A hobby brand sells radio-control gear to people who fly model aircraft and helicopters and drive model cars. It needs a standard-size radio-control servo, made under contract, to move control surfaces and steering. Owners fit it into existing trays and use the horns and receivers that they already have. It must answer small stick movements quickly, hold its place under a pushrod's load and not harm itself when driven past its travel. It lives near engines and wheels, so it meets dust, splashes, vibration and crashes. Owners should be able to open it with a screwdriver to replace a worn part.

| Need | Target or limit |
|---|---|
| Volume | 50,000 a year |
| Stall torque at 4.8 V | 0.49 N m |
| Lasting load | 1.6 kg on a 10 mm horn (0.16 N m) |
| Speed at 4.8 V, unloaded | 0.22 s per 60° |
| Travel | 60° each way |
| Side pull on the output | 49 N |
| Free play at the output | 1.5° at most |
| Depth below the mounting face | 30 mm at most |
| Overall height; length over tabs | 48 mm; 60 mm at most |
| Mass with lead | 55 g at most |
| Tray | cut-out 41 x 20.5 mm, up to 3 mm thick, entered lead end first |
| Mounting | four screws in rubber grommets, on 48.6 x 10 mm |
| Output axis | 9.9 mm from the middle of that pattern, toward the lead |
| Horn | 25-tooth spline, 5.9 mm; 2.6 mm tapping screw |
| Receiver | 0.64 mm pins at 2.54 mm pitch; 4.8 to 6 V; neutral pulse 1.52 ms |
| Lead | 250 mm or longer |
| Surroundings | -20 to 60 °C, dust and splashes, 1 m drop, 0.04 g²/Hz |

**Design reasoning**

The tray fixes most of the outside. A 41 x 20.5 mm cut-out allows a case about 20 mm wide and 40.5 mm long, and the mounting pattern puts the output 9.9 mm off its middle. The hard load is the stall: 0.49 N m, which on a 10 mm horn is also a pushrod pull of 49 N across the shaft.

**How much motor fits between four screws**

I stand the motor upright at the end away from the output. Lying down, it would need a crown or bevel gear to turn the drive upward. Case screws in the corners, at ±7.3 and ±17.5 mm, pass 10.1 mm from its axis. With posts of 2 mm radius round them, a 16 mm motor clears by 0.1 mm; an 18 mm one would leave 1.1 mm to the screw's centre and no wall. So it is 16 mm across and 17 mm long.

Quick answers call for little inertia. An iron armature 11 mm across and 10 mm long weighs 7.4 g, and ½mr² is 1.1 x 10⁻⁷ kg m². A coreless rotor weighs 1.9 g; counted wholly at 6 mm radius, it still has only 0.7 x 10⁻⁷. I choose the coreless motor, with 2.4 mN m at stall and 0.75 A.

**Four stages on two pins**

The ratio follows. 2.4 mN m less 3% for lead and bridge, x 272, x 0.94 for each of four stages, gives 0.49 N m. At about 12,400 rpm under the train's drag, the output turns 273° a second, or 0.22 s per 60°.

Three stages would save a gear, but each would need 6.5:1. The last wheel can be only about 17 mm across inside the case. With 8 teeth driving 52 on a 16.2 mm pitch circle, the module drops to 0.31. The tooth force stays at 0.49 / 0.0081 = 60 N, and I estimate 57 MPa in the wheel's roots at module 0.6, so module 0.31 gives about 110 MPa. That is about all that damp glass-filled nylon has. Four stages it is: 9:53 at module 0.3, 9:44 at 0.35, 8:28 at 0.5 and 10:27 at 0.6.

In a row on separate axes they would need 9.15 + 9.15 + 9.15 + 11.25 = 38.7 mm between motor and output. I have 20.4 mm. So the train folds: gears one and three share a centre pin, and gear two turns on a second pin directly above the motor. A dome over the motor pinion carries that pin, gear two sits on it like a hat, and gear one reaches in through a window in the dome's side.

The centre pin sees the worst of it. With 64 N normal to the last pinion's teeth, 64 x 5.3 x 4.1 / 9.4 = 148 N mm, and a 1.5 mm pin has 0.33 mm³ of section modulus: 450 MPa. Mild steel would bend, so both pins are bought hardened and ground. They stand in sockets at both ends.

**The output shaft**

The bearings' mid-planes are 9.8 mm apart, and the pull acts 5.2 mm above the upper one. That gives 49 x 15 / 9.8 = 75 N there, plus about 15 N of the tooth force: 90 N. In a plain bore, 0.2 x 90 N x 3 mm = 54 N mm would go in friction, 11% of the stall torque, so I use two 6 x 10 x 3 mm ball bearings. That size carries about 200 N static, to be confirmed with the supplier. Outer rings are pressed on crush ribs and inner rings slip on, so the top and the output gear come off by hand.

Wheel, hub, spline and stop lug are one moulding in PA6-GF30. Torsion at the spline's root is about 17 MPa. The lug meets two blocks in the top case 90° each side of neutral, well inside the potentiometer's 220°. At stall the contact carries 490 / 6.3 = 78 N over 2.8 mm².

The potentiometer sits straight below the output, since a gear of its own would add backlash to the loop. A rigid coupling would pass every misalignment into its shaft. A small drive plate slides one way in the gear and the other way on the shaft, on greased ribs with slight interference, so it gives way sideways but not in rotation.

**A case in three layers**

Gears go in from above and electrics from below, with one deck between them. A two-part case would need a separate gear plate, and another fit between the axes. The deck belongs to the middle case, which holds both pins, the motor's pilot, the lower bearing's stub and the potentiometer.

The gear centres must hold to 0.03 mm. Glass-filled nylon may grow 0.3% in damp air, or 0.034 mm over 11.25 mm, which is more than that, so the case is PBT-GF30. Above the lower seam the side walls are 1.1 to 1.4 mm thick, with 0.5° of draft. At 50,000 a year all three parts are injection moulded, and they open along the output's axis without slides. In the top and middle parts, the pin holes and bearing seat lie in one mould half and are corrected in the steel.

The three idlers are moulded acetal. Cutting them is awkward as well as slow: each pinion runs straight into its wheel or hat, where a hob has no run-out. The motor pinion is hobbed brass, because only 0.3 mm is left between its bore and its tooth roots, too little for plastic on a press fit.

Four 2 x 28 mm thread-forming screws run from below through the cover and the middle case into the top case. The corner posts meet and take their force, so the rims stay 0.1 mm apart and the 0.6 mm seam rings are squeezed to 0.48 mm. An O-ring seals the shaft, and one sits under each screw head.

The board lies flat under the motor, with 2.2 mm below it for its small parts. The motor's tags solder into it, and three folded wires reach the potentiometer. The lead is a three-core ribbon with a J-type plug. It leaves through a rubber grommet 4 mm above the base, with a low nose so that the case can swing through the tray.

**Assembly and service**

Gear one slides sideways into the dome's window, then both pins go in. The motor, with its pinion pressed on, comes from below and is screwed down from above. The potentiometer follows, then gear two, the output with its plate and lower bearing, and gear three. The top case closes the train. Lead and potentiometer wires are soldered to the board outside the case; the board goes in, the tags are soldered and neutral is trimmed. The cover, four screws and the label finish it. Undoing the same four screws frees both covers and opens the gears; replacing the motor or the potentiometer also takes a soldering iron.

**Check against the brief**

- Stall torque 0.49 N m and 0.22 s per 60°: reached by calculation, but with less than 1% in hand on an assumed 94% a stage, so not shown; to be tested. The ratio only trades one for the other, so a shortfall needs a stronger motor.
- Lasting load: 0.25 A through 6.4 ohm would be 0.4 W in the winding if it were steady; as the average of full pulses it is up to 4.8 x 0.25 = 1.2 W, and 1.5 W at 6 V; temperature to be tested.
- Travel: met mechanically, with stops at 90° each way for the 60° asked; the circuit's travel per pulse, and running into the stops at full speed, are to be tested.
- Side pull of 49 N: to be tested; the upper bearing sees 90 N against a rating of about 200 N that is still to be confirmed.
- Free play: tooth backlash adds up to 0.7° at the output. With the bores' play I estimate 1.2°, but bores 0.02 mm wider and centres 0.03 mm further apart add about 0.5°. That makes 1.7° and misses the 1.5° allowed, so these tolerances or the last stage's backlash must be cut before release, and the result tested.
- Size: met, at 26.8 mm below the mounting face (limit 30), 43 mm high with end play taken up (48), and 54.2 mm over the tabs (60).
- Mass: an estimated 50 g against 55 g at most, of which the motor is 18.5 g; not shown until the parts are added up and a sample is weighed.
- Tray: the body is 40.6 x 20.1 mm at its widest. Swinging in past the grommet needs an estimated 40.9 mm in a 3 mm tray, only 0.1 mm inside the limit; to be tested.
- Mounting pattern (48.6 x 10 mm), output position (9.9 mm), spline (25 teeth, 5.9 mm), horn screw (2.25 mm hole for 2.6 mm) and plug (2.54 mm pitch): met, as drawn to the brief's sizes. The lead is about 275 mm outside the case, for 250 mm asked: met.
- Neutral pulse and supply range: to be tested. The servo chip's connections and timing need checking against its data sheet.
- Temperature, dust and splashes, drop and vibration: to be tested.
- Volume: moulding suits 50,000 a year, but the 0.03 mm gear centres are closer than ordinary moulding and need inspection.

I see three weak spots, and all stay open. At 6 V the stall torque rises by a quarter, to 0.61 N m, and the estimated root stresses to 71 MPa in the output wheel and 50 MPa in the acetal; a hot stall has the least margin, and at 60 °C acetal has only about 45 MPa. Before release the bridge must cap the stall current at 0.75 A, or the idlers need stronger teeth. Without a current limit, a jammed servo would turn 3.6 W into heat at 4.8 V, and 5.6 W at 6 V, for as long as it is commanded. That could burn someone or start a fire, so the board needs a timed limit, which isn't in the model yet: once the current, averaged over each pulse frame, has stayed above 0.3 A for 2 s, the bridge is held to 0.25 A until it has drawn less than 0.2 A for 2 s. The full 120° of travel takes only 0.44 s, so an ordinary movement is over long before. At 6 V those 2 s put 11 J into about 1.1 g of copper, or 26 K; after them at most 6 x 0.25 = 1.5 W is left, and the servo still holds its lasting load of 0.16 N m, but no more. Jammed close to its commanded place, it may stay just under 0.3 A and never trip the limit; then up to 6 x 0.3 = 1.8 W lasts, and the jam test must cover that too. The limit's 0.02 ohm sensing resistor will take 0.3% of the stall torque, which stays at 0.49 N m. There is no fuse behind the limit, and before release it must pass a jam test at 6 V and 60 °C without harm to the gears. And there is no brake: without pulses, only friction holds the load. The brand must be asked whether the servo should hold its last place instead; its answer isn't in yet.

design.py (build123d, millimetres) builds the pieces and their assembly, and ends with product, the parts list, where each made piece names the folder of its shop programs. Its other words: bodies: what moves as one, the first standing still; joins: how the copies of a body hold; joints: a tree, each at 0 in the pose drawn; stops: copies that meet at the end of a range; couples: gears, screws, belts and cables; cables: drawn only; order: each copy with the way it comes from, and how far; show: about six seconds of the product at work; yearly: how many are made in a year; spec: the ratings, loads, sizes and flows of such a product; drives: what moves each axis; tools: tool points with their payload; tolerances: datums, sizes and fits that matter, by piece. Part 1 of 2:

FILE: design.py
"""Standard-size coreless radio-control servo: four greased spur stages, 272:1, 0.49 N m and 0.22 s per 60 degrees at 4.8 V."""
from math import acos, cos, degrees, pi, radians, sin, tan

from build123d import *


# ---------------------------------------------------------------- case; the heights of its three parts count from the base
WIDTH, LENGTH, CORNER = 20, 40.5, 1.5  # at the upper seam; the case narrows from there to its base
WALL = 1.1
DRAFT, COVER_DRAFT = 0.5, 2
SEAM_GAP = 0.1  # the rims stay this far apart; the corner posts take the screws' force
SEAM_BREAK = 0.15
SPIGOT_PLAY = 0.05  # a side
LIP, LIP_NOTCH, LEDGE_WIDTH = 0.9, 4, 0.7
LEAD_IN = 0.3
ROOT_R = 0.35  # inside corners of the mouldings
CORD, CORD_ROOM, REBATE_LAND = 0.6, 0.48, 0.4  # seam rings, squeezed 20%
FLOOR, LOWER_SEAM, LEDGE, COVER_TOP = 1, 2.6, 3.2, 4
UPPER_SEAM = 22.1
DECK_UNDER, DECK_TOP, DECK_LIP = 21.2, 22.4, 23.4
CEILING, ROOF_UNDER = 34, 34.5
SHOULDER, LOW_SHOULDER, SHOULDER_EDGE = 35, 32.7, 0.5
SLOPE_FROM, SLOPE_TO, BACK_BEVEL_FROM = -7.5, -13.5, 18.5
ROOF, ROOF_WIDTH, ROOF_BACK, ROOF_FRONT, ROOF_FOOT = 35.8, 16.6, -1.1, -13.5, -15.8
PAD, PAD_WIDTH, PAD_FRONT, PAD_BACK = 35.9, 17.2, 0.1, 17.8  # the raised field round the output
ROOF_LEAN, FIELD_CORNER, EDGE_BLEND = 0.3, 0.5, 0.25
PAD_NOTCH_R, PAD_NOTCH_Y, PAD_CORNER = 2.9, -0.8, 1
BOSS_FOOT_D, BOSS_TOP_D, BOSS_TOP, COLLAR_D, COLLAR_TOP = 14, 11.4, 37.9, 8.8, 38.5
LABEL_WIDTH, LABEL_LENGTH, LABEL_THICK, LABEL_CORNER, LABEL_Y = 15.2, 10, 0.15, 0.6, -7.4

# Mounting face of a standard servo: four slots on 48.6 x 10 for rubber grommets, cut-out 41 x 20.5, entered lead end first
TAB_UNDER, TAB_THICK, TAB_WIDTH, OVER_TABS, TAB_CORNER = 26.8, 2.5, 17.4, 54.2, 1.2
MOUNT_X, MOUNT_Y, MOUNT_D, MOUNT_SLOT = 10, 48.6, 4.4, 2.8
GUSSET_WIDTH, GUSSET_LENGTH, GUSSET_HIGH, GUSSET_LOW = 1.8, 5.4, 1.5, 0.5

# Case screws, thread-forming, from below
SCREW_X, SCREW_Y = 7.3, 17.5
SCREW_D, SCREW_LENGTH, SCREW_HEAD_D, SCREW_HEAD_H = 2, 28, 3.8, 1.66
SCREW_CLEAR, SCREW_PILOT, SCREW_WAIST = 2.15, 1.7, 11
HEAD_POCKET_D, HEAD_POCKET = 4, 1.8
SCREW_CORD, SCREW_RING_D, SCREW_RING_ROOM = 0.5, 3.2, 0.4
POST_R, POST_OPEN = 2, 0.8
SCREW_PLACES = [(sx * SCREW_X, sy * SCREW_Y) for sy in (-1, 1) for sx in (-1, 1)]

# ---------------------------------------------------------------- gear train
PRESSURE_ANGLE = 20
IDLER_CENTRES, OUTPUT_CENTRES = 9.15, 11.25  # each within 0.03
STAGES = [  # module, teeth of pinion and wheel, centres, the pinion's profile shift and the wheel's addendum in modules, backlash
    (0.3, 9, 53, IDLER_CENTRES, 0.35, 0.1, 0.07),  # at stall: 1.6 N on a tooth, 13 MPa in the pinion's root and 20 in the wheel's
    (0.35, 9, 44, IDLER_CENTRES, 0.3, 0.2, 0.07),  # 8 N, 24 and 38 MPa
    (0.5, 8, 28, IDLER_CENTRES, 0.3, 0.9, 0.05),  # 28 N, 34 and 37 MPa
    (0.6, 10, 27, OUTPUT_CENTRES, 0.45, 0.8, 0.07),  # 60 N, 40 MPa, and 57 in the glass-filled output wheel
]
TIP_ROOM, TOOTH_LEAD_IN = 0.12, 0.3  # under each tooth's tip; on the ends that slide into mesh
OUTPUT_TIP_ROOM = 0.17  # under the tips of the output wheel, whose nylon swells in damp air
RATIOS = [wheel / pinion for _, pinion, wheel, *_ in STAGES]
OUTPUT_Y = 9.9
CENTRE_Y = OUTPUT_Y - OUTPUT_CENTRES
MOTOR_Y = CENTRE_Y - IDLER_CENTRES
PIN_D, PIN_SLIP, GEAR_BORE = 1.5, 0.02, 1.53  # the pins are a push fit in the middle case, and both stand in round sockets of the top case
CENTRE_PIN_LENGTH, CENTRE_PIN_Z = 13.8, 20.4
SECOND_PIN_LENGTH, SECOND_PIN_Z = 9.8, 25.2
PIN_BOSS_D, PIN_ROOM, PIN_LEAD_IN, PIN_FLOOR = 3.4, 0.1, 0.15, 0.9
HOLE_PLACE, BORE_OVER, SEAT_SCATTER = 0.06, 0.02, 0.015  # tolerances: position from the centre pin's hole, the gears' bores, the bearings' seats
THRUST_GAP, END_PLAY = 0.05, 0.25
PINION_Z, PINION_FACE, PINION_BORE, PINION_MOUTH = 22.4, 1.8, 1.5, 1.7
GEAR1_Z, GEAR1_FACE, GEAR1_HEIGHT = 22.7, 0.9, 3.1
GEAR2_Z, GEAR2_FACE, GEAR2_HEIGHT = 23.9, 1.7, 9.7
HAT_D, HAT_ROOM_D, HAT_ROOM, HAT_HEIGHT = 9.6, 7.4, 4.2, 5.5
GEAR3_Z, GEAR3_FACE, GEAR3_HEIGHT = GEAR1_Z + GEAR1_HEIGHT + THRUST_GAP, 3.3, 7.85
GEAR3_DISH_D, GEAR3_DISH = 8.6, 1.9
DOME_D, DOME_UNDER, DOME_TOP, DOME_ROOM_D, DOME_OPEN = 6.6, 24.5, 25.6, 4.4, 0.7  # carries the second pin over the motor's pinion
GATES, DIMPLE_D, DIMPLE = 3, 1.3, 0.3  # each gear is fed by a ring of pin gates, whose scars lie in dimples
GEAR1_GATE_R, GEAR2_GATE_R, GEAR3_GATE_R, OUTPUT_GATE_R = 2.8, 4.7, 5.3, 6.25

# Output gear
OUTPUT_Z, OUTPUT_FACE = 24.2, 5.9
HUB_D, HUB_CORE_D, HUB_CORE_TOP, UPPER_BEARING_Z = 6.9, 3.6, 33, CEILING
SPLINE_TEETH, SPLINE_D, SPLINE_ROOT_D, SPLINE_LENGTH, SPLINE_TOP = 25, 5.9, 5.4, 4, 42.7  # 25T servo spline
HORN_HOLE_D, HORN_HOLE_DEPTH, HORN_HOLE_MOUTH = 2.25, 7.5, 2.7  # for the horn's 2.6 mm tapping screw
TRAVEL, LUG_HALF_ANGLE, LUG_INNER, LUG_OUTER, LUG_HEIGHT = 90, 14, 5, 7.15, 2  # each way from neutral
STOP_ANGLE = 22  # width of each stop block
BEARING_BORE, BEARING_D, BEARING_WIDTH = 6, 10, 3  # MR106ZZ
CRUSH, CRUSH_R, CRUSH_RIBS = 0.06, 0.3, 6  # each outer ring is pressed to its shoulder by a tool on that ring
SEAT_FIT, JOURNAL_PLAY = 0.01, 0.02  # interference between the ribs; both inner rings slip on, so no fitting force crosses the balls
INNER_RING_D, OUTER_RING_BORE, BEARING_SHOULDER_D = 7.1, 8.8, 6.9
SHAFT_RING_BORE, SHAFT_CORD, SHAFT_RING_D, SHAFT_RING_ROOM, SHAFT_HOLE_D = 5.8, 0.8, 7.25, 1, 6.2  # squeezed 18%

# The potentiometer's drive plate slides along x in the output gear, and the shaft along y and z in the plate, on greased ribs without play
PLATE_D, PLATE_FLATS, PLATE_THICK, PLATE_Z = 8.2, 4.9, 1.4, 27.6
PLATE_FLOAT, PLATE_PLAY, PLATE_LENGTH = 0.2, 0.12, 7.2  # the play lies between the ribs; its ends are flatted, so that the gate's scar stands free
PLATE_CRUSH, PLATE_RIB_LENGTH, POCKET_RIB_SPAN, SHAFT_RIB_SPAN = 0.09, 1.1, 5.6, 1.6  # interference over each pair of ribs

# ---------------------------------------------------------------- motor, potentiometer, board
MOTOR_D, MOTOR_LENGTH, MOTOR_SHELL, MOTOR_PLATE, MOTOR_CAP = 16, 17, 1.5, 2.2, 1  # the shell is the magnet's return path
CAP_FLANGE = 0.4  # covers the shell's rim, and keeps its steel off the board's tracks
MOTOR_NOSE_D, MOTOR_NOSE, MOTOR_TAIL_D, MOTOR_TAIL, ANVIL_HOLE_D = 5, 0.8, 4, 1.2, 1
MOTOR_SHAFT_D, MOTOR_SHAFT, MOTOR_PLAY = 1.5, 3, 0.02
KNURL_RIBS, KNURL_D, KNURL_LENGTH, KNURL_RIB = 8, 1.6, 1.3, 0.08
MOTOR_SCREW_D, MOTOR_SCREW_LENGTH, MOTOR_SCREW_X, MOTOR_SCREW_CLEAR = 1.6, 3, 5, 1.8
PEG_AT, PEG_D, PEG_LENGTH, PEG_PLAY = (3.5, -4.5), 1.4, 1.6, 0.1  # clocks the motor, so that its screw holes line up and its poles can't be swapped
MAGNET_D, MAGNET_TOP, MAGNET_END, TUBE_D, BUSH_LENGTH = 10.8, -2.8, -12.5, 3.4, 2
AIR_GAP, COIL_THICK, COMMUTATOR_D = 0.25, 0.6, 2.6
TAG_X, TAG_WIDTH, TAG_THICK, TAG_LENGTH = 5.5, 1, 0.3, 1.9
CRADLE_PLAY, CRADLE_THICK, CRADLE_END, CRADLE_WING_Y = 0.1, 1.1, 13.5, -5
POT_Z, POT_SIDE, POT_HEIGHT, POT_BUSH_D, POT_BUSH = 19.7, 10, 5.5, 4, 3
POT_SHAFT_D, POT_SHAFT, POT_FLATS, POT_FLAT_LENGTH = 3, 9.5, 2, 3
POT_EAR_Y, POT_EAR_THICK, POT_SCREW_LENGTH, POT_BOSS_D = 7, 0.8, 5, 3.7
POT_LUG_PITCH, POT_LUG_Z, POT_LUG_LENGTH = 2.2, -3.2, 1.5
POT_PLAY, WIRE_BEND = 0.1, 2.5
BOARD_WIDTH, BOARD_FRONT, BOARD_BACK, BOARD_THICK, BOARD_NOTCH_R, BOARD_HOLE_D = 17.1, -18.7, 15.2, 0.8, 2.3, 4.6
BOARD_TOP = LEDGE + BOARD_THICK
LEAD_HOLE_Y, POT_HOLE_Y, WIRE_HOLE_PITCH, WIRE_HOLE_D, TAG_HOLE_D = 12.8, -0.5, 2.2, 0.8, 1.3
CHIP_X, CHIP_Y, CHIP_PINS, CHIP_PITCH, CHIP_HOLE_D = -6.1, 5.8, 14, 1.27, 0.8  # on the board; the servo chip's zigzag package stands upright beside the motor
RIB_THICK, RIB_X, RIB_YS, BOARD_PLAY = 0.9, 8, (1.5, 11), 0.2

# ---------------------------------------------------------------- lead and plug
CORE_D, POT_WIRE_D = 1.2, 0.8
LEAD_Z, NOTCH_WIDTH, NOTCH_TOP, NOTCH_DRAFT = 4, 6, 5.8, 3
GROMMET_RIM, GROMMET_FLANGE, GROMMET_SQUEEZE = 0.9, 1, 0.25
NOSE_WIDTH, NOSE_UNDER, NOSE_TOP, GROMMET_NOSE = 7.8, 2.2, 5, 1.5  # so low that the case swings through a 3 mm tray in a length of 40.9
CORE_HOLE_D, CORE_WEB = 1, 0.6  # the grommet grips and seals each core
PLUG_LENGTH, PLUG_WIDTH, PLUG_THICK, PLUG_PITCH = 14.5, 7.9, 2.7, 2.54  # J-type receiver plug for 0.64 square pins
PLUG_KEY, PLUG_KEY_LENGTH, PLUG_CELL, PLUG_FRONT = 0.8, 10, 1.7, 0.8
PLUG_WINDOW_X, PLUG_WINDOW, PLUG_LATCH = 7, 1.2, 4.2
PLUG_AT, PLUG_HEADING, PLUG_PITCH_UP, PLUG_ROLL = (-75, -69.2), 182, 17, 75
LEAD_LIE = [(-11, 40, 45), (-19, 43.5, 35), (-32, 43, 10), (-42, 42, 25), (-54, 44.5, 30), (-66.5, 47, 25), (-76, 47, 30), (-83, 42.5, 40),
            (-87.5, 36.5, 25), (-87, 29, 0), (-83, 20, 0), (-75, 13, -10), (-67.5, 10, 0), (-59.5, 9, 25), (-49, 5.5, 55), (-37, -0.5, 50),
            (-28, -9, 20), (-24, -17.5, -15), (-24, -28, -35), (-26.5, -36, -25), (-33.5, -46, -20), (-42, -57.5, -10), (-52.5, -64.5, 0), (-61.5, -68.5, -25)]

ON_BASE = (Align.CENTER, Align.CENTER, Align.MIN)
HANGING = (Align.CENTER, Align.CENTER, Align.MAX)


def level(z):
    return Plane.XY.offset(z)


def polar(radius, angle):
    return radius * cos(radians(angle)), radius * sin(radians(angle))


def spread(height):
    """How far a drafted wall leans over that height."""
    return height * tan(radians(DRAFT))


WAIST = UPPER_SEAM - SEAM_BREAK  # where the middle case is widest
FOOT = spread(WAIST - LOWER_SEAM - SEAM_GAP)  # the case is this much smaller a side at the lower seam
POT_BOSS_TOP = POT_Z - POT_EAR_THICK + POT_SCREW_LENGTH
STUB_TOP = OUTPUT_Z + BEARING_WIDTH - 0.1
POCKET_TOP = PLATE_Z + PLATE_THICK


def case_outline(inset=0.0, corner=None):
    return RectangleRounded(WIDTH - 2 * inset, LENGTH - 2 * inset, corner or CORNER - inset)


def inner_outline(inset):
    return case_outline(WALL + inset, CORNER / 2 - 0.15)


def field_outline(width, front, back):
    """A rounded rectangle on the centre line, from front to back."""
    with Locations((0, (front + back) / 2)):
        RectangleRounded(width, back - front, FIELD_CORNER)


def corner_posts(radius, mode=Mode.SUBTRACT, places=SCREW_PLACES):
    """Rounded squares that reach from the screws out into the corners."""
    with Locations([(x + radius * x / abs(x), y + radius * y / abs(y)) for x, y in places]):
        RectangleRounded(4 * radius, 4 * radius, radius, mode=mode)


def room_outline(inset, post_r):
    """What the walls and the four corner posts leave free."""
    half_x, half_y = WIDTH / 2 - inset, LENGTH / 2 - inset
    with BuildSketch() as room:
        Rectangle(2 * half_x, 2 * half_y)
        corner_posts(post_r)
        fillet([v for v in room.vertices() if abs(v.X) > half_x - 0.01 or abs(v.Y) > half_y - 0.01], 0.5)
    return room.sketch


def involute(angle):
    return tan(angle) - angle


def gear_outline(module, teeth, thickness, tip_r, root_r, tooth_at):
    """Involute teeth with round roots; one tooth points along the angle tooth_at."""
    pitch_r = module * teeth / 2
    base_r = pitch_r * cos(radians(PRESSURE_ANGLE))
    foot_r = max(base_r, root_r + 0.4 * module)
    half = lambda r: degrees(thickness / 2 / pitch_r + involute(radians(PRESSURE_ANGLE)) - involute(acos(min(base_r / r, 1))))
    radii = [foot_r + (tip_r - foot_r) * share for share in (0, 0.15, 0.4, 0.7, 1)]
    step = 360 / teeth
    with BuildSketch() as outline:
        with BuildLine():
            for middle in (tooth_at + k * step for k in range(teeth)):
                rising = [polar(r, middle - half(r)) for r in radii]
                falling = [polar(r, middle + half(r)) for r in reversed(radii)]
                Spline(rising)
                Line(rising[-1], falling[0])
                Spline(falling)
                ThreePointArc(falling[-1], polar(root_r, middle + step / 2), polar(foot_r, middle + step - half(foot_r)))
        make_face()
    return outline.sketch


def tip_radius(stage, wheel=True):
    module, pinion_teeth, wheel_teeth, _, shift, addendum, _ = STAGES[stage]
    return module * (wheel_teeth / 2 + addendum if wheel else pinion_teeth / 2 + 1 + shift)


def pinion_thickness(stage):
    module, _, _, _, shift, _, _ = STAGES[stage]
    return module * (pi / 2 + 2 * shift * tan(radians(PRESSURE_ANGLE)))


def pinion_outline(stage, toward, tip_room=TIP_ROOM):
    """The stage's pinion, with a tooth toward its wheel."""
    module, teeth, _, centres, *_ = STAGES[stage]
    return gear_outline(module, teeth, pinion_thickness(stage), tip_radius(stage, wheel=False), centres - tip_radius(stage) - tip_room, toward)


def wheel_outline(stage, toward):
    """The stage's wheel, with a gap toward its pinion. Its teeth fill what the pinion leaves at the working pressure angle, less the backlash."""
    module, pinion_teeth, teeth, centres, _, _, backlash = STAGES[stage]
    pitch_ds, angle = module * (pinion_teeth + teeth), radians(PRESSURE_ANGLE)
    working = acos(pitch_ds / 2 * cos(angle) / centres)
    thickness = pi * module - pinion_thickness(stage) + pitch_ds * (involute(working) - involute(angle)) - backlash
    return gear_outline(module, teeth, thickness, tip_radius(stage), centres - tip_radius(stage, wheel=False) - TIP_ROOM, toward + 180 / teeth)


def circle_at(part, z, d):
    """The circular edge at that height whose diameter is nearest d."""
    circles = part.edges().filter_by(GeomType.CIRCLE).filter_by_position(Axis.Z, z - 0.01, z + 0.01)
    return min(circles, key=lambda edge: abs(2 * edge.radius - d))


def edge_ring(radius, z, size):
    """What a chamfer takes off an outer edge at that radius and height; a negative size chamfers a lower end."""
    with BuildPart() as ring:
        with BuildSketch(Plane.XZ):
            Polygon((radius - abs(size), z), (radius + abs(size), z), (radius + abs(size), z - 2 * size), align=None)
        revolve(axis=Axis.Z)
    return ring.part


def sector(inner, outer, start, end):
    with BuildSketch() as ring:
        with BuildLine():
            inside, outside = CenterArc((0, 0), inner, start, end - start), CenterArc((0, 0), outer, start, end - start)
            Line(inside @ 0, outside @ 0)
            Line(inside @ 1, outside @ 1)
        make_face()
    return ring.sketch


def ribbed_bore():
    """The seat of a bearing's outer ring."""
    with BuildSketch() as seat:
        Circle((BEARING_D - SEAT_FIT) / 2)
        with PolarLocations((BEARING_D - CRUSH) / 2 + CRUSH_R, CRUSH_RIBS):
            Circle(CRUSH_R, mode=Mode.SUBTRACT)
    return seat.sketch


# ---------------------------------------------------------------- case
def top_skin():
    rim = UPPER_SEAM + SEAM_GAP
    tab_top = TAB_UNDER + TAB_THICK
    with BuildPart() as skin:
        for height in (rim - TAB_UNDER, SHOULDER - TAB_UNDER):  # drafted both ways from the tabs
            with BuildSketch(level(TAB_UNDER)):
                case_outline(-spread(TAB_UNDER - rim))
            extrude(amount=height, taper=DRAFT)
        with BuildSketch(Plane.YZ):  # the shoulder drops toward the motor end, and is bevelled at the other
            Polygon((-LENGTH, LOW_SHOULDER), (SLOPE_TO, LOW_SHOULDER), (SLOPE_FROM, SHOULDER), (SLOPE_FROM, PAD), (-LENGTH, PAD), align=None)
            Polygon((BACK_BEVEL_FROM, SHOULDER), (LENGTH / 2 + 0.2, LOW_SHOULDER), (LENGTH / 2 + 0.2, SHOULDER), align=None)
        extrude(amount=WIDTH, both=True, mode=Mode.SUBTRACT)
        fillet([edge for edge in skin.edges() if edge.bounding_box().min.Z > LOW_SHOULDER - 0.1], SHOULDER_EDGE)

        with BuildSketch(level(LOW_SHOULDER)):  # roof that carries the label
            field_outline(ROOF_WIDTH + 2 * ROOF_LEAN, ROOF_FOOT, ROOF_BACK + ROOF_LEAN)
        with BuildSketch(level(ROOF)):
            field_outline(ROOF_WIDTH, ROOF_FRONT, ROOF_BACK)
        loft(ruled=True)
        fillet(skin.edges().group_by(Axis.Z)[-1], EDGE_BLEND)
        with BuildSketch(level(ROOF)):
            with Locations((0, LABEL_Y)):
                RectangleRounded(LABEL_WIDTH + 0.2, LABEL_LENGTH + 0.2, LABEL_CORNER + 0.1)
        extrude(amount=-LABEL_THICK, mode=Mode.SUBTRACT)

        with BuildSketch(level(SHOULDER)) as field:  # raised field round the output
            with Locations((0, (PAD_FRONT + PAD_BACK) / 2)):
                Rectangle(PAD_WIDTH, PAD_BACK - PAD_FRONT)
            with Locations((0, PAD_NOTCH_Y)):
                Circle(PAD_NOTCH_R, mode=Mode.SUBTRACT)
            fillet(field.vertices(), PAD_CORNER)
        extrude(amount=PAD - SHOULDER, taper=8)
        fillet(skin.edges().group_by(Axis.Z)[-1], EDGE_BLEND)
        with Locations((0, OUTPUT_Y, PAD)):  # bearing boss and collar
            Cone(BOSS_FOOT_D / 2, BOSS_TOP_D / 2, BOSS_TOP - PAD, align=ON_BASE)
        fillet(skin.edges().group_by(Axis.Z)[-1], 0.8)
        with Locations((0, OUTPUT_Y, BOSS_TOP)):
            Cone(COLLAR_D / 2, COLLAR_D / 2 - 0.2, COLLAR_TOP - BOSS_TOP, align=ON_BASE)
        fillet(skin.edges().group_by(Axis.Z)[-1], EDGE_BLEND)

        with BuildSketch(level(TAB_UNDER)):  # mounting tabs
            RectangleRounded(TAB_WIDTH, OVER_TABS, TAB_CORNER)
        extrude(amount=TAB_THICK, taper=2 * DRAFT)
        with BuildSketch(level(tab_top)):
            with GridLocations(MOUNT_X, MOUNT_Y, 2, 2):
                Circle(MOUNT_D / 2)
            with GridLocations(MOUNT_X, OVER_TABS, 2, 2):
                Rectangle(MOUNT_SLOT, OVER_TABS - MOUNT_Y)
        extrude(amount=-TAB_THICK, taper=2 * DRAFT, mode=Mode.SUBTRACT)
        fillet([edge for edge in skin.edges().filter_by_position(Axis.Z, tab_top - 0.01, tab_top + 0.01)
                if max(abs(end.Y) for end in edge.vertices()) > LENGTH / 2 + 0.5], EDGE_BLEND)
        with BuildPart() as gussets:  # one on each tab
            tip = LENGTH / 2 + GUSSET_LENGTH
            with BuildSketch(level(tab_top)):
                SlotOverall(2 * tip, GUSSET_WIDTH, rotation=90)
            extrude(amount=GUSSET_HIGH + 0.1, taper=3)
            with BuildSketch(Plane.YZ):
                Polygon((-tip, tab_top), (tip, tab_top), (tip, tab_top + GUSSET_LOW), (LENGTH / 2, tab_top + GUSSET_HIGH),
                        (-LENGTH / 2, tab_top + GUSSET_HIGH), (-tip, tab_top + GUSSET_LOW), align=None)
            extrude(amount=GUSSET_WIDTH, both=True, mode=Mode.INTERSECT)
            fillet([edge for edge in gussets.edges() if edge.bounding_box().min.Z > tab_top + 0.1 and edge.center().X ** 2 + (abs(edge.center().Y) - LENGTH / 2) ** 2 > 0.01], EDGE_BLEND)
    return skin.part


def gear_room():
    """The hollow of the top case, less its posts."""
    rim = UPPER_SEAM + SEAM_GAP
    low = LOW_SHOULDER - WALL
    with BuildPart() as room:
        with BuildSketch(level(rim)):
            inner_outline(0)
        extrude(amount=CEILING - rim, taper=DRAFT)
        with BuildSketch(Plane.YZ):
            Polygon((-LENGTH, low), (SLOPE_TO + 0.3, low), (SLOPE_FROM + 0.8, CEILING), (-LENGTH, CEILING), align=None)
            Polygon((BACK_BEVEL_FROM - 0.6, CEILING), (LENGTH / 2, low - 0.5), (LENGTH / 2, CEILING), align=None)
        extrude(amount=WIDTH, both=True, mode=Mode.SUBTRACT)
        fillet([edge for edge in room.edges() if edge.bounding_box().min.Z > low - 0.1], ROOT_R)
        with BuildSketch(level(low - ROOT_R)):  # under the label's roof
            field_outline(ROOF_WIDTH - 2 * WALL + 2 * ROOF_LEAN, ROOF_FOOT + ROOT_R, CENTRE_Y - PIN_BOSS_D + ROOF_LEAN)
        with BuildSketch(level(ROOF_UNDER)):
            field_outline(ROOF_WIDTH - 2 * WALL, ROOF_FRONT + WALL / 2, CENTRE_Y - PIN_BOSS_D)
        loft(ruled=True)
        fillet(room.edges().group_by(Axis.Z)[-1], ROOT_R)
        with BuildSketch(level(DECK_LIP)):  # screw posts, cut back round the output wheel
            corner_posts(POST_R, Mode.ADD)
            with Locations((0, OUTPUT_Y)):
                Circle(tip_radius(3) + 0.23, mode=Mode.SUBTRACT)
        extrude(amount=CEILING - DECK_LIP, taper=-DRAFT, mode=Mode.SUBTRACT)
    return room.part


def make_top_case():
    rim = UPPER_SEAM + SEAM_GAP
    seat_top = UPPER_BEARING_Z + BEARING_WIDTH
    stop_from = TRAVEL + LUG_HALF_ANGLE
    stop_under = OUTPUT_Z + OUTPUT_FACE + END_PLAY + 0.15
    with BuildPart() as case:
        add(top_skin())
        add(gear_room(), mode=Mode.SUBTRACT)
        with BuildSketch(level(rim)):  # rebate for the seam ring
            case_outline(REBATE_LAND)
        extrude(amount=CORD_ROOM - SEAM_GAP, mode=Mode.SUBTRACT)
        with BuildSketch(level(stop_under)):  # end stops of the output
            with Locations((0, OUTPUT_Y)):
                add(sector(LUG_INNER + 0.4, WIDTH / 2 - 0.3, 90 + stop_from, 90 + stop_from + STOP_ANGLE))
                add(sector(LUG_INNER + 0.4, WIDTH / 2 - 0.3, 90 - stop_from - STOP_ANGLE, 90 - stop_from))
        extrude(amount=CEILING - stop_under)
        for y, gear_top, pin_top in ((CENTRE_Y, GEAR3_Z + GEAR3_HEIGHT - GEAR3_DISH, CENTRE_PIN_Z + CENTRE_PIN_LENGTH),
                                     (MOTOR_Y, GEAR2_Z + GEAR2_HEIGHT, SECOND_PIN_Z + SECOND_PIN_LENGTH)):  # pin bosses
            under = gear_top + END_PLAY
            with Locations((0, y, under)):
                Cone(PIN_BOSS_D / 2, PIN_BOSS_D / 2 + 0.1, ROOF_UNDER - under, align=ON_BASE)
            with Locations(Location((0, y, under), (180, 0, 0))):
                CounterSinkHole((PIN_D + PIN_SLIP) / 2, (PIN_D + PIN_SLIP) / 2 + PIN_LEAD_IN, pin_top + PIN_ROOM - under, 90)
        extrude(Pos(0, OUTPUT_Y, CEILING) * ribbed_bore(), amount=seat_top - CEILING, mode=Mode.SUBTRACT)  # bearing seat
        with Locations((0, OUTPUT_Y, CEILING)):
            Cone(BEARING_D / 2 + LEAD_IN, BEARING_D / 2 - LEAD_IN, 2 * LEAD_IN, align=ON_BASE, mode=Mode.SUBTRACT)
        with Locations(Location((0, OUTPUT_Y, seat_top), (180, 0, 0))):  # room of the shaft's ring; its lead-in clears the inner ring
            CounterSinkHole(SHAFT_RING_D / 2, SHAFT_RING_D / 2 + 0.2, SHAFT_RING_ROOM, 90)
        with Locations((0, OUTPUT_Y, seat_top)):
            Cylinder(SHAFT_HOLE_D / 2, COLLAR_TOP - UPPER_BEARING_Z, align=ON_BASE, mode=Mode.SUBTRACT)
        for x, y in SCREW_PLACES:  # pilot holes, cored up to the wall
            depth = (SHOULDER - ROOT_R if y > 0 else LOW_SHOULDER) - WALL - DECK_LIP
            with Locations((x, y, DECK_LIP)):
                Cone(SCREW_PILOT / 2 + 0.02, SCREW_PILOT / 2 + 0.02 - spread(depth), depth, align=ON_BASE, mode=Mode.SUBTRACT)
                Cone(SCREW_D / 2 + 0.05, SCREW_PILOT / 2 - 0.05, 2 * LEAD_IN, align=ON_BASE, mode=Mode.SUBTRACT)
    return case.part


def notch_outline(grow=0.0, bottom=LOWER_SEAM):
    """The grommet's notch, seen from the cable end."""
    top, half = NOTCH_TOP + grow, NOTCH_WIDTH / 2 + grow
    foot = half + (top - bottom) * tan(radians(NOTCH_DRAFT))
    with BuildSketch() as notch:
        Polygon((-foot, bottom), (foot, bottom), (half, top), (-half, top), align=None)
        fillet(notch.vertices().group_by(Axis.Y)[-1], 1 + grow)
    return notch.sketch


def dome_room():
    """The motor's pilot hole and, above it, the room of its pinion."""
    with BuildPart() as room:
        with Locations((0, MOTOR_Y, DECK_UNDER)):
            Cylinder((MOTOR_NOSE_D + MOTOR_PLAY) / 2, DECK_TOP - DECK_UNDER, align=ON_BASE)
            Cone(MOTOR_NOSE_D / 2 + LEAD_IN, MOTOR_NOSE_D / 2, LEAD_IN, align=ON_BASE)
        with Locations((0, MOTOR_Y, DECK_TOP)):
            Cone((MOTOR_NOSE_D + MOTOR_PLAY) / 2, DOME_ROOM_D / 2, DOME_UNDER - DECK_TOP, align=ON_BASE)
    return room.part


def make_middle_case():
    rim = LOWER_SEAM + SEAM_GAP
    cradle_r = MOTOR_D / 2 + CRADLE_PLAY
    tower_top = GEAR2_Z + HAT_ROOM - THRUST_GAP
    journal_r = (BEARING_BORE - JOURNAL_PLAY) / 2
    with BuildPart() as case:
        with BuildSketch(level(WAIST)):
            case_outline()
        extrude(amount=rim - WAIST, taper=DRAFT)
        with BuildSketch(level(WAIST)):
            case_outline()
        extrude(amount=SEAM_BREAK, taper=45)
        with BuildSketch(level(UPPER_SEAM)):  # spigot that sets the top case
            inner_outline(SPIGOT_PLAY)
        extrude(amount=DECK_LIP - UPPER_SEAM)
        chamfer(case.edges().group_by(Axis.Z)[-1], 0.2)
        extrude(level(DECK_TOP) * room_outline(WALL + LIP, POST_R), amount=DECK_LIP - DECK_TOP, mode=Mode.SUBTRACT)  # gear deck
        with Locations((0, CENTRE_Y, DECK_TOP)):  # its lip is eased beside the first wheel
            Cylinder(tip_radius(0) + 0.22, DECK_LIP - DECK_TOP, align=ON_BASE, mode=Mode.SUBTRACT)
        with BuildSketch(level(UPPER_SEAM + CORD)):  # and above the seam ring it is left out, there and beside the screws
            with Locations((0, CENTRE_Y)):
                Rectangle(WIDTH, LIP_NOTCH)
            corner_posts(POST_OPEN, Mode.ADD)
        extrude(amount=DECK_LIP - UPPER_SEAM, mode=Mode.SUBTRACT)

        with BuildSketch(level(rim)):  # room for motor and electrics
            inner_outline(FOOT)
        extrude(amount=COVER_TOP - rim, mode=Mode.SUBTRACT)
        room = level(DECK_UNDER) * room_outline(WALL + FOOT + spread(DECK_UNDER - COVER_TOP), POST_R)
        extrude(room, amount=COVER_TOP - DECK_UNDER, taper=-DRAFT, mode=Mode.SUBTRACT)
        fillet(case.edges().filter_by_position(Axis.Z, DECK_UNDER - 0.01, DECK_UNDER + 0.01), ROOT_R)
        with BuildSketch(level(rim)):
            case_outline(REBATE_LAND + FOOT)
        extrude(amount=CORD_ROOM - SEAM_GAP, mode=Mode.SUBTRACT)
        with BuildSketch(level(DECK_UNDER)):  # cradle between motor and potentiometer
            with Locations((0, MOTOR_Y)):
                Circle(cradle_r + CRADLE_THICK)
            with Locations((0, CRADLE_WING_Y)):
                Rectangle(WIDTH, LENGTH, align=(Align.CENTER, Align.MAX), mode=Mode.SUBTRACT)
                Rectangle(WIDTH - WALL, CRADLE_THICK)
            with Locations((0, MOTOR_Y)):
                Circle(cradle_r, mode=Mode.SUBTRACT)
        extrude(amount=CRADLE_END - DECK_UNDER, taper=DRAFT)
        with BuildSketch(level(DECK_UNDER)):  # boss round the centre pin's foot
            with Locations((0, CENTRE_Y)):
                Circle(PIN_BOSS_D / 2)
            with Locations((0, MOTOR_Y)):
                Circle(cradle_r + CRADLE_THICK / 2, mode=Mode.SUBTRACT)
        extrude(amount=CENTRE_PIN_Z - PIN_FLOOR - DECK_UNDER)
        with Locations((PEG_AT[0], MOTOR_Y + PEG_AT[1], DECK_UNDER)):  # the motor's peg
            Cone(PEG_D / 2 - 0.1, PEG_D / 2, PEG_LENGTH, align=HANGING)
        chamfer(circle_at(case, DECK_UNDER - PEG_LENGTH, PEG_D), 0.2)
        with BuildSketch(level(BOARD_TOP + BOARD_PLAY)):  # ribs that keep the board on its ledge
            with Locations([(side * (RIB_X + 0.6), y) for side in (-1, 1) for y in RIB_YS]):
                Rectangle(1.2, RIB_THICK)
        extrude(amount=DECK_UNDER - BOARD_TOP, taper=-DRAFT)
        with BuildSketch(Plane.XZ.offset(-LENGTH / 2)):  # grommet's notch
            add(notch_outline())
        extrude(amount=WALL + 0.5, both=True, mode=Mode.SUBTRACT)

        with Locations((0, MOTOR_Y, DECK_TOP)):  # dome over the pinion, open toward the first gear
            Cone(DOME_D / 2, DOME_D / 2 - 0.06, DOME_TOP - DECK_TOP, align=ON_BASE)
        with BuildSketch(level(DECK_TOP)):
            with Locations((0, MOTOR_Y + DOME_OPEN)):
                Rectangle(DOME_D + 1, DOME_D, align=(Align.CENTER, Align.MIN))
        extrude(amount=DOME_TOP - DECK_TOP, taper=-DRAFT, mode=Mode.SUBTRACT)
        with Locations((0, MOTOR_Y, DOME_UNDER)):
            Cone(DOME_ROOM_D / 2, PIN_BOSS_D / 2, tower_top - DOME_UNDER, align=ON_BASE)
        add(dome_room(), mode=Mode.SUBTRACT)
        with Locations((0, CENTRE_Y, DECK_TOP)):  # pad under the first gear
            Cylinder(PIN_BOSS_D / 2, GEAR1_Z - THRUST_GAP - DECK_TOP, align=ON_BASE)
        for y, mouth, floor in ((CENTRE_Y, GEAR1_Z - THRUST_GAP, CENTRE_PIN_Z), (MOTOR_Y, tower_top, SECOND_PIN_Z)):  # pin holes
            with Locations((0, y, mouth)):
                CounterSinkHole(PIN_D / 2, PIN_D / 2 + PIN_LEAD_IN, mouth - floor, 90)
        with Locations([(side * MOTOR_SCREW_X, MOTOR_Y, DECK_UNDER) for side in (-1, 1)]):
            Cylinder(MOTOR_SCREW_CLEAR / 2, DECK_TOP - DECK_UNDER, align=ON_BASE, mode=Mode.SUBTRACT)

        with Locations((0, OUTPUT_Y, DECK_TOP)):  # ribs that brace the stub
            Box(WIDTH - 2 * WALL - LIP, RIB_THICK, DECK_LIP - DECK_TOP - 0.2, align=ON_BASE)
        with BuildSketch(Plane.XZ.offset(-OUTPUT_Y)):  # stub of the lower bearing, and under the deck the potentiometer's seat
            Polygon((0, POT_Z), (BEARING_SHOULDER_D / 2, POT_Z), (BEARING_SHOULDER_D / 2 + 0.04, WAIST), (BEARING_SHOULDER_D / 2, OUTPUT_Z), (journal_r, OUTPUT_Z),
                    (journal_r, STUB_TOP - LEAD_IN), (journal_r - LEAD_IN, STUB_TOP), (0, STUB_TOP), align=None)
        revolve(axis=Axis((0, OUTPUT_Y, 0), (0, 0, 1)))
        with Locations((0, OUTPUT_Y - journal_r - 0.03, DECK_TOP)):  # its shoulder is flatted where the first gear passes
            Box(BEARING_BORE, 1, OUTPUT_Z - DECK_TOP, align=(Align.CENTER, Align.MAX, Align.MIN), mode=Mode.SUBTRACT)
        with Locations(Location((0, OUTPUT_Y, POT_Z), (180, 0, 0))):  # potentiometer's pilot
            CounterSinkHole((POT_BUSH_D + POT_PLAY) / 2, POT_BUSH_D / 2 + LEAD_IN, POT_BUSH + 0.2, 90)
        with Locations((0, OUTPUT_Y, POT_Z + POT_BUSH)):
            Cone(POT_SHAFT_D / 2 + 0.3, POT_SHAFT_D / 2 + 0.2, STUB_TOP - POT_Z - POT_BUSH, align=ON_BASE, mode=Mode.SUBTRACT)
        with BuildSketch(level(POT_Z)):  # boss of the potentiometer's screw, joined to the end wall
            with Locations((0, OUTPUT_Y + POT_EAR_Y)):
                Circle(POT_BOSS_D / 2)
                Rectangle(POT_BOSS_D, LENGTH / 2 - WALL / 2 - OUTPUT_Y - POT_EAR_Y, align=(Align.CENTER, Align.MIN))
        extrude(amount=DECK_UNDER - POT_Z)
        with Locations((0, OUTPUT_Y + POT_EAR_Y, DECK_TOP)):
            Cone(POT_BOSS_D / 2, POT_BOSS_D / 2 - 0.05, POT_BOSS_TOP - DECK_TOP, align=ON_BASE)
        with Locations(Location((0, OUTPUT_Y + POT_EAR_Y, POT_Z), (180, 0, 0))):
            CounterSinkHole(SCREW_PILOT / 2, SCREW_D / 2 + 0.05, POT_BOSS_TOP - POT_Z, 90)
        with Locations([(x, y, SCREW_WAIST) for x, y in SCREW_PLACES]):  # screw holes, cored from both ends
            Cone(SCREW_CLEAR / 2, SCREW_CLEAR / 2 + spread(DECK_LIP - SCREW_WAIST), DECK_LIP - SCREW_WAIST, align=ON_BASE, mode=Mode.SUBTRACT)
            Cone(SCREW_CLEAR / 2 + spread(SCREW_WAIST - COVER_TOP), SCREW_CLEAR / 2, SCREW_WAIST - COVER_TOP, align=HANGING, mode=Mode.SUBTRACT)
    return case.part


def make_bottom_cover():
    with BuildPart() as cover:
        with BuildSketch(level(LOWER_SEAM)):
            case_outline(FOOT)
        extrude(amount=-LOWER_SEAM, taper=COVER_DRAFT)
        fillet(cover.edges().group_by(Axis.Z)[0], EDGE_BLEND)
        with BuildSketch(level(LOWER_SEAM)):  # spigot
            inner_outline(FOOT + SPIGOT_PLAY)
        extrude(amount=COVER_TOP - LOWER_SEAM)
        chamfer(cover.edges().group_by(Axis.Z)[-1], 0.2)
        with BuildSketch(level(LEDGE)):  # between the corner posts it is cut down to a ledge for the board
            Rectangle(WIDTH, LENGTH)
            corner_posts(POST_R)
            corner_posts(POST_OPEN, Mode.ADD)  # each post is open toward its corner, where the screw would leave a feather edge
        extrude(amount=COVER_TOP - LEDGE, mode=Mode.SUBTRACT)
        tray = level(LEDGE) * room_outline(FOOT + WALL + LEDGE_WIDTH, HEAD_POCKET_D / 2 + 0.8)  # room for the board's parts
        extrude(tray, amount=FLOOR - LEDGE, taper=2 * DRAFT, mode=Mode.SUBTRACT)
        fillet(cover.edges().filter_by_position(Axis.Z, FLOOR - 0.01, FLOOR + 0.01), ROOT_R)
        with Locations(SCREW_PLACES):  # pockets for the screw heads and their rings
            Cylinder(HEAD_POCKET_D / 2, HEAD_POCKET, align=ON_BASE, mode=Mode.SUBTRACT)
            Cylinder(SCREW_RING_D / 2, HEAD_POCKET + SCREW_RING_ROOM, align=ON_BASE, mode=Mode.SUBTRACT)
            Cylinder(SCREW_CLEAR / 2, COVER_TOP, align=ON_BASE, mode=Mode.SUBTRACT)
    return cover.part


def make_label():
    with BuildPart() as label:
        with BuildSketch():
            RectangleRounded(LABEL_WIDTH, LABEL_LENGTH, LABEL_CORNER)
        extrude(amount=LABEL_THICK)
    return label.part


def lead_slot():
    with BuildSketch() as slot:
        with GridLocations(CORE_D, 0, 3, 1):
            Circle(CORE_HOLE_D / 2)
        Rectangle(2 * CORE_D, CORE_WEB)
    return slot.sketch


def make_grommet():
    """Its origin lies on the lead, in the middle of the case's end wall."""
    neck = WALL / 2
    seat = LOWER_SEAM + CORD_ROOM
    across = lambda y: Plane.XZ.offset(-y).shift_origin((0, y, -LEAD_Z))
    with BuildPart() as grommet:
        with BuildSketch(across(neck)):
            add(notch_outline(GROMMET_SQUEEZE, seat))
        extrude(amount=2 * neck)
        with BuildSketch(across(-neck)):  # inner flange, over the lead and the cover's spigot
            add(notch_outline(GROMMET_RIM, LEAD_Z))
        extrude(amount=GROMMET_FLANGE)
        with BuildSketch(across(neck)):  # flat nose, which is the outer flange too
            with Locations((0, (NOSE_UNDER + NOSE_TOP) / 2)):
                RectangleRounded(NOSE_WIDTH, NOSE_TOP - NOSE_UNDER, 0.8)
        extrude(amount=-GROMMET_NOSE, taper=3)
        with BuildSketch(Plane.XZ):
            add(lead_slot())
        extrude(amount=2 * (GROMMET_NOSE + GROMMET_FLANGE), both=True, mode=Mode.SUBTRACT)
    return grommet.part


# ---------------------------------------------------------------- gears
def make_motor_pinion():
    with BuildPart() as pinion:
        extrude(pinion_outline(0, 90), amount=PINION_FACE)
        with Locations(Rot(180, 0, 0)):
            CounterSinkHole(PINION_BORE / 2, PINION_MOUTH / 2, PINION_FACE, 90)
    return pinion.part


def gear_bore(bottom, top):
    """The running bore, with a lead-in for the pin at its lower end."""
    with Locations(Location((0, 0, bottom), (180, 0, 0))):
        CounterSinkHole(GEAR_BORE / 2, GEAR_BORE / 2 + 0.2, top - bottom, 90)


def gate_dimples(radius, z=0.0):
    with Locations((0, 0, z)):
        with PolarLocations(radius, GATES):
            Cylinder(DIMPLE_D / 2, 2 * DIMPLE, mode=Mode.SUBTRACT)


def make_first_gear():
    with BuildPart() as gear:
        extrude(pinion_outline(1, -90), amount=GEAR1_HEIGHT)
        add(edge_ring(tip_radius(1, wheel=False), GEAR1_HEIGHT, TOOTH_LEAD_IN), mode=Mode.SUBTRACT)
        extrude(wheel_outline(0, -90), amount=GEAR1_FACE)
        gear_bore(0, GEAR1_HEIGHT)
        with Locations((0, 0, GEAR1_HEIGHT)):  # its pin comes from above
            CounterSinkHole(GEAR_BORE / 2, GEAR_BORE / 2 + PIN_LEAD_IN, GEAR1_HEIGHT, 90)
        gate_dimples(GEAR1_GATE_R)
    return gear.part


def make_second_gear():
    with BuildPart() as gear:
        extrude(pinion_outline(2, 90), amount=GEAR2_HEIGHT)
        add(edge_ring(tip_radius(2, wheel=False), GEAR2_HEIGHT, TOOTH_LEAD_IN), mode=Mode.SUBTRACT)
        extrude(wheel_outline(1, 90), amount=GEAR2_FACE)
        Cone(HAT_D / 2, HAT_D / 2 - 0.1, HAT_HEIGHT, align=ON_BASE)  # hat over the motor's dome
        Cone(HAT_ROOM_D / 2, HAT_ROOM_D / 2 - 0.1, HAT_ROOM, align=ON_BASE, mode=Mode.SUBTRACT)
        fillet(circle_at(gear, HAT_HEIGHT, HAT_D), 2 * ROOT_R)
        fillet([circle_at(gear, GEAR2_FACE, HAT_D), circle_at(gear, HAT_ROOM, HAT_ROOM_D)], ROOT_R)
        gear_bore(HAT_ROOM, GEAR2_HEIGHT)
        gate_dimples(GEAR2_GATE_R)
    return gear.part


def make_third_gear():
    with BuildPart() as gear:
        extrude(pinion_outline(3, 90, OUTPUT_TIP_ROOM), amount=GEAR3_HEIGHT)
        add(edge_ring(tip_radius(3, wheel=False), 0, -TOOTH_LEAD_IN), mode=Mode.SUBTRACT)
        extrude(level(GEAR3_HEIGHT - GEAR3_FACE) * wheel_outline(2, -90), amount=GEAR3_FACE)
        with Locations((0, 0, GEAR3_HEIGHT)):  # dish that evens the wall and takes the boss of the centre pin
            Cone(GEAR3_DISH_D / 2 - 0.2, GEAR3_DISH_D / 2, GEAR3_DISH, align=HANGING, mode=Mode.SUBTRACT)
        fillet(circle_at(gear, GEAR3_HEIGHT - GEAR3_DISH, GEAR3_DISH_D), ROOT_R)
        gear_bore(0, GEAR3_HEIGHT - GEAR3_DISH)
        gate_dimples(GEAR3_GATE_R, GEAR3_HEIGHT)
    return gear.part


def flatted(d, flats):
    """A circle with two flats that run along x."""
    with BuildSketch() as outline:
        Circle(d / 2)
        Rectangle(d, flats, mode=Mode.INTERSECT)
    return outline.sketch


def make_output_gear():
    shoulder, top = UPPER_BEARING_Z - END_PLAY - OUTPUT_Z, SPLINE_TOP - OUTPUT_Z
    foot, journal_r = top - SPLINE_LENGTH, (BEARING_BORE - JOURNAL_PLAY) / 2
    journal_top, step = shoulder + BEARING_WIDTH, 360 / SPLINE_TEETH
    with BuildPart() as gear:
        for z, less in ((foot, 0), (top, 1.5 * spread(SPLINE_LENGTH))):  # spline, with draft
            with BuildSketch(level(z)):
                Polygon(*[polar(d / 2 - less, 90 + (k + share) * step) for k in range(SPLINE_TEETH)
                          for share, d in ((-0.1, SPLINE_D), (0.1, SPLINE_D), (0.42, SPLINE_ROOT_D), (0.58, SPLINE_ROOT_D))], align=None)
        loft(ruled=True)
        add(edge_ring(SPLINE_D / 2, top, 0.35), mode=Mode.SUBTRACT)
        with BuildSketch(Plane.XZ):  # hub, journal of the upper bearing, seal face
            Polygon((0, OUTPUT_FACE), (HUB_D / 2 + 0.05, OUTPUT_FACE), (HUB_D / 2, shoulder), (journal_r, shoulder), (journal_r, journal_top),
                    (SPLINE_D / 2 + 0.02, journal_top + LEAD_IN), (SPLINE_D / 2 + 0.005, foot), (0, foot), align=None)
        revolve(axis=Axis.Z)
        extrude(wheel_outline(3, -90), amount=OUTPUT_FACE)
        fillet(circle_at(gear, OUTPUT_FACE, HUB_D), ROOT_R)
        extrude(level(OUTPUT_FACE) * sector(LUG_INNER, LUG_OUTER, 90 - LUG_HALF_ANGLE, 90 + LUG_HALF_ANGLE), amount=LUG_HEIGHT)  # stop lug
        extrude(ribbed_bore(), amount=BEARING_WIDTH, mode=Mode.SUBTRACT)  # seat of the lower bearing, relieved over its inner ring
        Cone(BEARING_D / 2 + LEAD_IN, BEARING_D / 2 - LEAD_IN, 2 * LEAD_IN, align=ON_BASE, mode=Mode.SUBTRACT)
        Cylinder(OUTER_RING_BORE / 2, BEARING_WIDTH + 0.25, align=ON_BASE, mode=Mode.SUBTRACT)
        extrude(flatted(PLATE_D + 2 * PLATE_FLOAT, PLATE_FLATS + PLATE_PLAY), amount=POCKET_TOP - OUTPUT_Z, mode=Mode.SUBTRACT)  # the drive plate's pocket
        Cone(HUB_CORE_D / 2 + 0.1, HUB_CORE_D / 2 - 0.05, HUB_CORE_TOP - OUTPUT_Z, align=ON_BASE, mode=Mode.SUBTRACT)  # cored hub
        with Locations((0, 0, top)):
            Cone(HORN_HOLE_D / 2 - spread(HORN_HOLE_DEPTH), HORN_HOLE_D / 2, HORN_HOLE_DEPTH, align=HANGING, mode=Mode.SUBTRACT)
            Cone(HORN_HOLE_D / 2 - 0.1, HORN_HOLE_MOUTH / 2, 2 * LEAD_IN, align=HANGING, mode=Mode.SUBTRACT)
        gate_dimples(OUTPUT_GATE_R)
    return gear.part


def make_drive_plate():
    """Crush ribs bed in on the pocket's and the shaft's flats, so the potentiometer follows without lost motion; it fits either way up."""
    with BuildPart() as rib:
        Cylinder(CRUSH_R, PLATE_RIB_LENGTH)
        chamfer(rib.edges().filter_by(GeomType.CIRCLE), 0.2)
    with BuildPart() as plate:
        with BuildSketch():
            Circle(PLATE_D / 2)
            Rectangle(PLATE_LENGTH, PLATE_FLATS, mode=Mode.INTERSECT)
        extrude(amount=PLATE_THICK)
        chamfer(plate.edges().filter_by(Plane.XY), 0.15)
        Box(POT_FLATS + PLATE_PLAY, POT_SHAFT_D + 2 * PLATE_FLOAT, PLATE_THICK, align=ON_BASE, mode=Mode.SUBTRACT)
        chamfer(plate.edges().filter_by(Axis.Y).filter_by_position(Axis.X, -POT_FLATS, POT_FLATS), LEAD_IN)
        with Locations((0, 0, PLATE_THICK / 2)):
            with GridLocations(POCKET_RIB_SPAN, PLATE_FLATS + PLATE_PLAY + PLATE_CRUSH - 2 * CRUSH_R, 2, 2):
                add(rib.part)
            with GridLocations(POT_FLATS - PLATE_CRUSH + 2 * CRUSH_R, SHAFT_RIB_SPAN, 2, 2):
                add(rib.part)
    return plate.part


# ---------------------------------------------------------------- board
def board_outline():
    with BuildSketch() as outline:
        with Locations((0, BOARD_FRONT)):
            Rectangle(BOARD_WIDTH, BOARD_BACK - BOARD_FRONT, align=(Align.CENTER, Align.MIN))
        corner_posts(BOARD_NOTCH_R, places=SCREW_PLACES[:2])
    return outline.sketch


LEAD_HOLES = [(k * WIRE_HOLE_PITCH, LEAD_HOLE_Y) for k in (1, 0, -1)]  # ground, supply, signal
POT_HOLES = [(k * WIRE_HOLE_PITCH, POT_HOLE_Y) for k in (1, 0, -1)]  # ground, wiper, reference
TAG_HOLES = [(side * TAG_X, MOTOR_Y) for side in (1, -1)]
CHIP_HOLES = [(CHIP_X + CHIP_PITCH * (-1) ** k, CHIP_Y + CHIP_PITCH * ((CHIP_PINS - 1) / 2 - k)) for k in range(CHIP_PINS)]  # from pin 1


def make_board():
    """Its small parts lie on +z, which faces the bottom cover; the servo chip stands on the other side."""
    with BuildPart() as board:
        extrude(board_outline(), amount=BOARD_THICK)
        for places, d in (([(0, MOTOR_Y)], BOARD_HOLE_D), (TAG_HOLES, TAG_HOLE_D), (LEAD_HOLES + POT_HOLES, WIRE_HOLE_D), (CHIP_HOLES, CHIP_HOLE_D)):
            with Locations(places):
                Hole(d / 2)
    return board.part


# ---------------------------------------------------------------- bought: coreless motor, front face on z = 0
def make_motor_can():
    with BuildPart() as can:
        Cylinder(MOTOR_D / 2, MOTOR_LENGTH - CAP_FLANGE, align=HANGING)
        chamfer(can.edges().group_by(Axis.Z)[-1], 0.3)
        Cylinder(MOTOR_NOSE_D / 2, MOTOR_NOSE, align=ON_BASE)
        with Locations((0, 0, -MOTOR_PLATE)):
            Cylinder(MOTOR_D / 2 - MOTOR_SHELL, MOTOR_LENGTH, align=HANGING, mode=Mode.SUBTRACT)
        Cylinder(TUBE_D / 2, -MAGNET_END, align=HANGING)  # bearing tube with a sintered bush at each end
        Hole(MOTOR_SHAFT_D / 2 + 0.02)
        with Locations((0, 0, MOTOR_NOSE - BUSH_LENGTH)):
            Cylinder(TUBE_D / 2 - 0.4, MOTOR_NOSE - MAGNET_END - 2 * BUSH_LENGTH, align=HANGING, mode=Mode.SUBTRACT)
        with Locations((MOTOR_SCREW_X, 0), (-MOTOR_SCREW_X, 0)):
            Hole(MOTOR_SCREW_D / 2, MOTOR_PLATE)
        with Locations(PEG_AT):
            Hole((PEG_D + PEG_PLAY) / 2, PEG_LENGTH + 0.2)
    return can.part


def make_motor_magnet():
    with BuildPart() as magnet:
        with BuildSketch(level(MAGNET_END)):
            Circle(MAGNET_D / 2)
            Circle(TUBE_D / 2, mode=Mode.SUBTRACT)
        extrude(amount=MAGNET_TOP - MAGNET_END)
    return magnet.part

def make_motor_rotor():
    shaft_r, inner = MOTOR_SHAFT_D / 2, MAGNET_D / 2 + AIR_GAP
    hub_top, end = MAGNET_END - 0.3, MOTOR_CAP - MOTOR_LENGTH + 0.05
    with BuildPart() as rotor:
        with BuildSketch(Plane.XZ):  # shaft, hub, coil cup and commutator
            Polygon((0, end), (COMMUTATOR_D / 2, end), (COMMUTATOR_D / 2, hub_top - 1), (inner + COIL_THICK, hub_top - 1), (inner + COIL_THICK, MAGNET_TOP),
                    (inner, MAGNET_TOP), (inner, hub_top), (shaft_r, hub_top), (shaft_r, MOTOR_SHAFT - 0.15), (shaft_r - 0.15, MOTOR_SHAFT), (0, MOTOR_SHAFT), align=None)
        revolve(axis=Axis.Z)
        with BuildSketch(level(MOTOR_SHAFT - LEAD_IN)):  # a light straight knurl: only its ribs bite into the pinion's thin hub
            with PolarLocations(shaft_r, KNURL_RIBS):
                Rectangle(shaft_r, KNURL_RIB)
            Circle(KNURL_D / 2, mode=Mode.INTERSECT)
        extrude(amount=-KNURL_LENGTH)
    return rotor.part


def make_motor_cap():
    with BuildPart() as cap:
        with Locations((0, 0, -MOTOR_LENGTH)):
            Cylinder(MOTOR_D / 2 - MOTOR_SHELL, MOTOR_CAP, align=ON_BASE)
            Cylinder(MOTOR_D / 2, CAP_FLANGE, align=ON_BASE)
            Cylinder(MOTOR_TAIL_D / 2, MOTOR_TAIL, align=HANGING)
            Hole(ANVIL_HOLE_D / 2)  # an anvil backs the shaft through it while the pinion is pressed on
            with Locations((TAG_X, 0), (-TAG_X, 0)):
                Box(TAG_THICK, TAG_WIDTH, MOTOR_CAP, align=ON_BASE, mode=Mode.SUBTRACT)
    return cap.part


def make_motor_brush():
    """A solder tag with the leaf that runs on the commutator."""
    leaf_z, leaf_y = MOTOR_CAP - MOTOR_LENGTH + 0.5, COMMUTATOR_D / 2
    with BuildPart() as brush:
        with Locations((TAG_X, 0, -MOTOR_LENGTH - TAG_LENGTH)):
            Box(TAG_THICK, TAG_WIDTH, TAG_LENGTH + MOTOR_CAP + 1.4, align=ON_BASE)
        with BuildSketch(level(leaf_z)):
            with Locations((TAG_X, 0)):
                Rectangle(TAG_THICK, leaf_y + 0.15, align=(Align.CENTER, Align.MIN))
            with Locations((TAG_X, leaf_y)):
                Rectangle(TAG_X + 0.8, 0.15, align=(Align.MAX, Align.MIN))
        extrude(amount=0.9)
    return brush.part


# ---------------------------------------------------------------- bought: potentiometer, flange on z = 0
POT_LUGS = [(k * POT_LUG_PITCH, -POT_SIDE / 2, POT_LUG_Z) for k in (1, 0, -1)]


def make_pot_body():
    with BuildPart() as body:
        with BuildSketch():
            RectangleRounded(POT_SIDE, POT_SIDE, 0.8)
        extrude(amount=-POT_HEIGHT)
        with BuildSketch():  # ear
            SlotCenterPoint((0, 0), (0, POT_EAR_Y), SCREW_HEAD_D)
            with Locations((0, -POT_SIDE / 4)):
                Rectangle(POT_SIDE, POT_SIDE, align=(Align.CENTER, Align.MAX), mode=Mode.SUBTRACT)
            with Locations((0, POT_EAR_Y)):
                Circle(SCREW_CLEAR / 2, mode=Mode.SUBTRACT)
        extrude(amount=-POT_EAR_THICK)
        Cylinder(POT_BUSH_D / 2, POT_BUSH, align=ON_BASE)
        with Locations((0, 0, POT_BUSH)):
            Hole(POT_SHAFT_D / 2 + 0.03, POT_BUSH + 2)
        with Locations((0, 0, -2)):  # room of the wiper, over the track
            Cylinder(POT_SIDE / 2 - 1, 1.6, align=HANGING, mode=Mode.SUBTRACT)
        with Locations(POT_LUGS):
            Box(1, POT_LUG_LENGTH, 0.3, align=(Align.CENTER, Align.MAX, Align.CENTER))
    return body.part


def make_pot_shaft():
    with BuildPart() as shaft:
        with Locations((0, 0, -2.05)):
            Cylinder(POT_SHAFT_D / 2, POT_SHAFT + 2.05, align=ON_BASE)
            Cylinder(POT_SIDE / 2 - 1.2, 1.5, align=HANGING)  # wiper's carrier
        with Locations([(side * (POT_FLATS + 1) / 2, 0, POT_SHAFT) for side in (-1, 1)]):
            Box(1, POT_SHAFT_D, POT_FLAT_LENGTH, align=HANGING, mode=Mode.SUBTRACT)
        chamfer(shaft.edges().group_by(Axis.Z)[-1], LEAD_IN)
    return shaft.part


# ---------------------------------------------------------------- bought: standard parts
def make_inner_ring():
    with BuildPart() as ring:
        Cylinder(INNER_RING_D / 2, BEARING_WIDTH, align=ON_BASE)
        Hole(BEARING_BORE / 2)
        chamfer(ring.edges().filter_by(GeomType.CIRCLE).group_by(SortBy.RADIUS)[0], 0.1)
    return ring.part


def make_outer_ring():
    with BuildPart() as ring:
        Cylinder(BEARING_D / 2, BEARING_WIDTH, align=ON_BASE)
        chamfer(ring.edges().filter_by(GeomType.CIRCLE), 0.1)
        Hole(INNER_RING_D / 2 + 0.04)
        with Locations((0, 0, 0), (0, 0, BEARING_WIDTH)):  # the shields lie below the faces
            Cylinder(OUTER_RING_BORE / 2, 0.4, mode=Mode.SUBTRACT)
    return ring.part


def make_pin(length):
    with BuildPart() as pin:
        Cylinder(PIN_D / 2, length, align=ON_BASE)
        chamfer(pin.edges().filter_by(GeomType.CIRCLE), 0.1)
    return pin.part


def make_screw(d, length, head_d, head_h, point, tip_d):
    with BuildPart() as screw:
        with BuildSketch(Plane.XZ):
            with BuildLine():
                Polyline((head_d * 0.32, head_h), (0, head_h), (0, -length), (tip_d / 2, -length), (d / 2, point - length), (d / 2, 0), (head_d / 2, 0), (head_d / 2, head_h * 0.5))
                TangentArc((head_d / 2, head_h * 0.5), (head_d * 0.32, head_h), tangent=(0, 1))
            make_face()
        revolve(axis=Axis.Z)
        with BuildSketch(level(head_h)):  # cross recess
            Rectangle(head_d * 0.55, head_d * 0.13)
            Rectangle(head_d * 0.13, head_d * 0.55)
        extrude(amount=-head_h * 0.6, mode=Mode.SUBTRACT)
    return screw.part
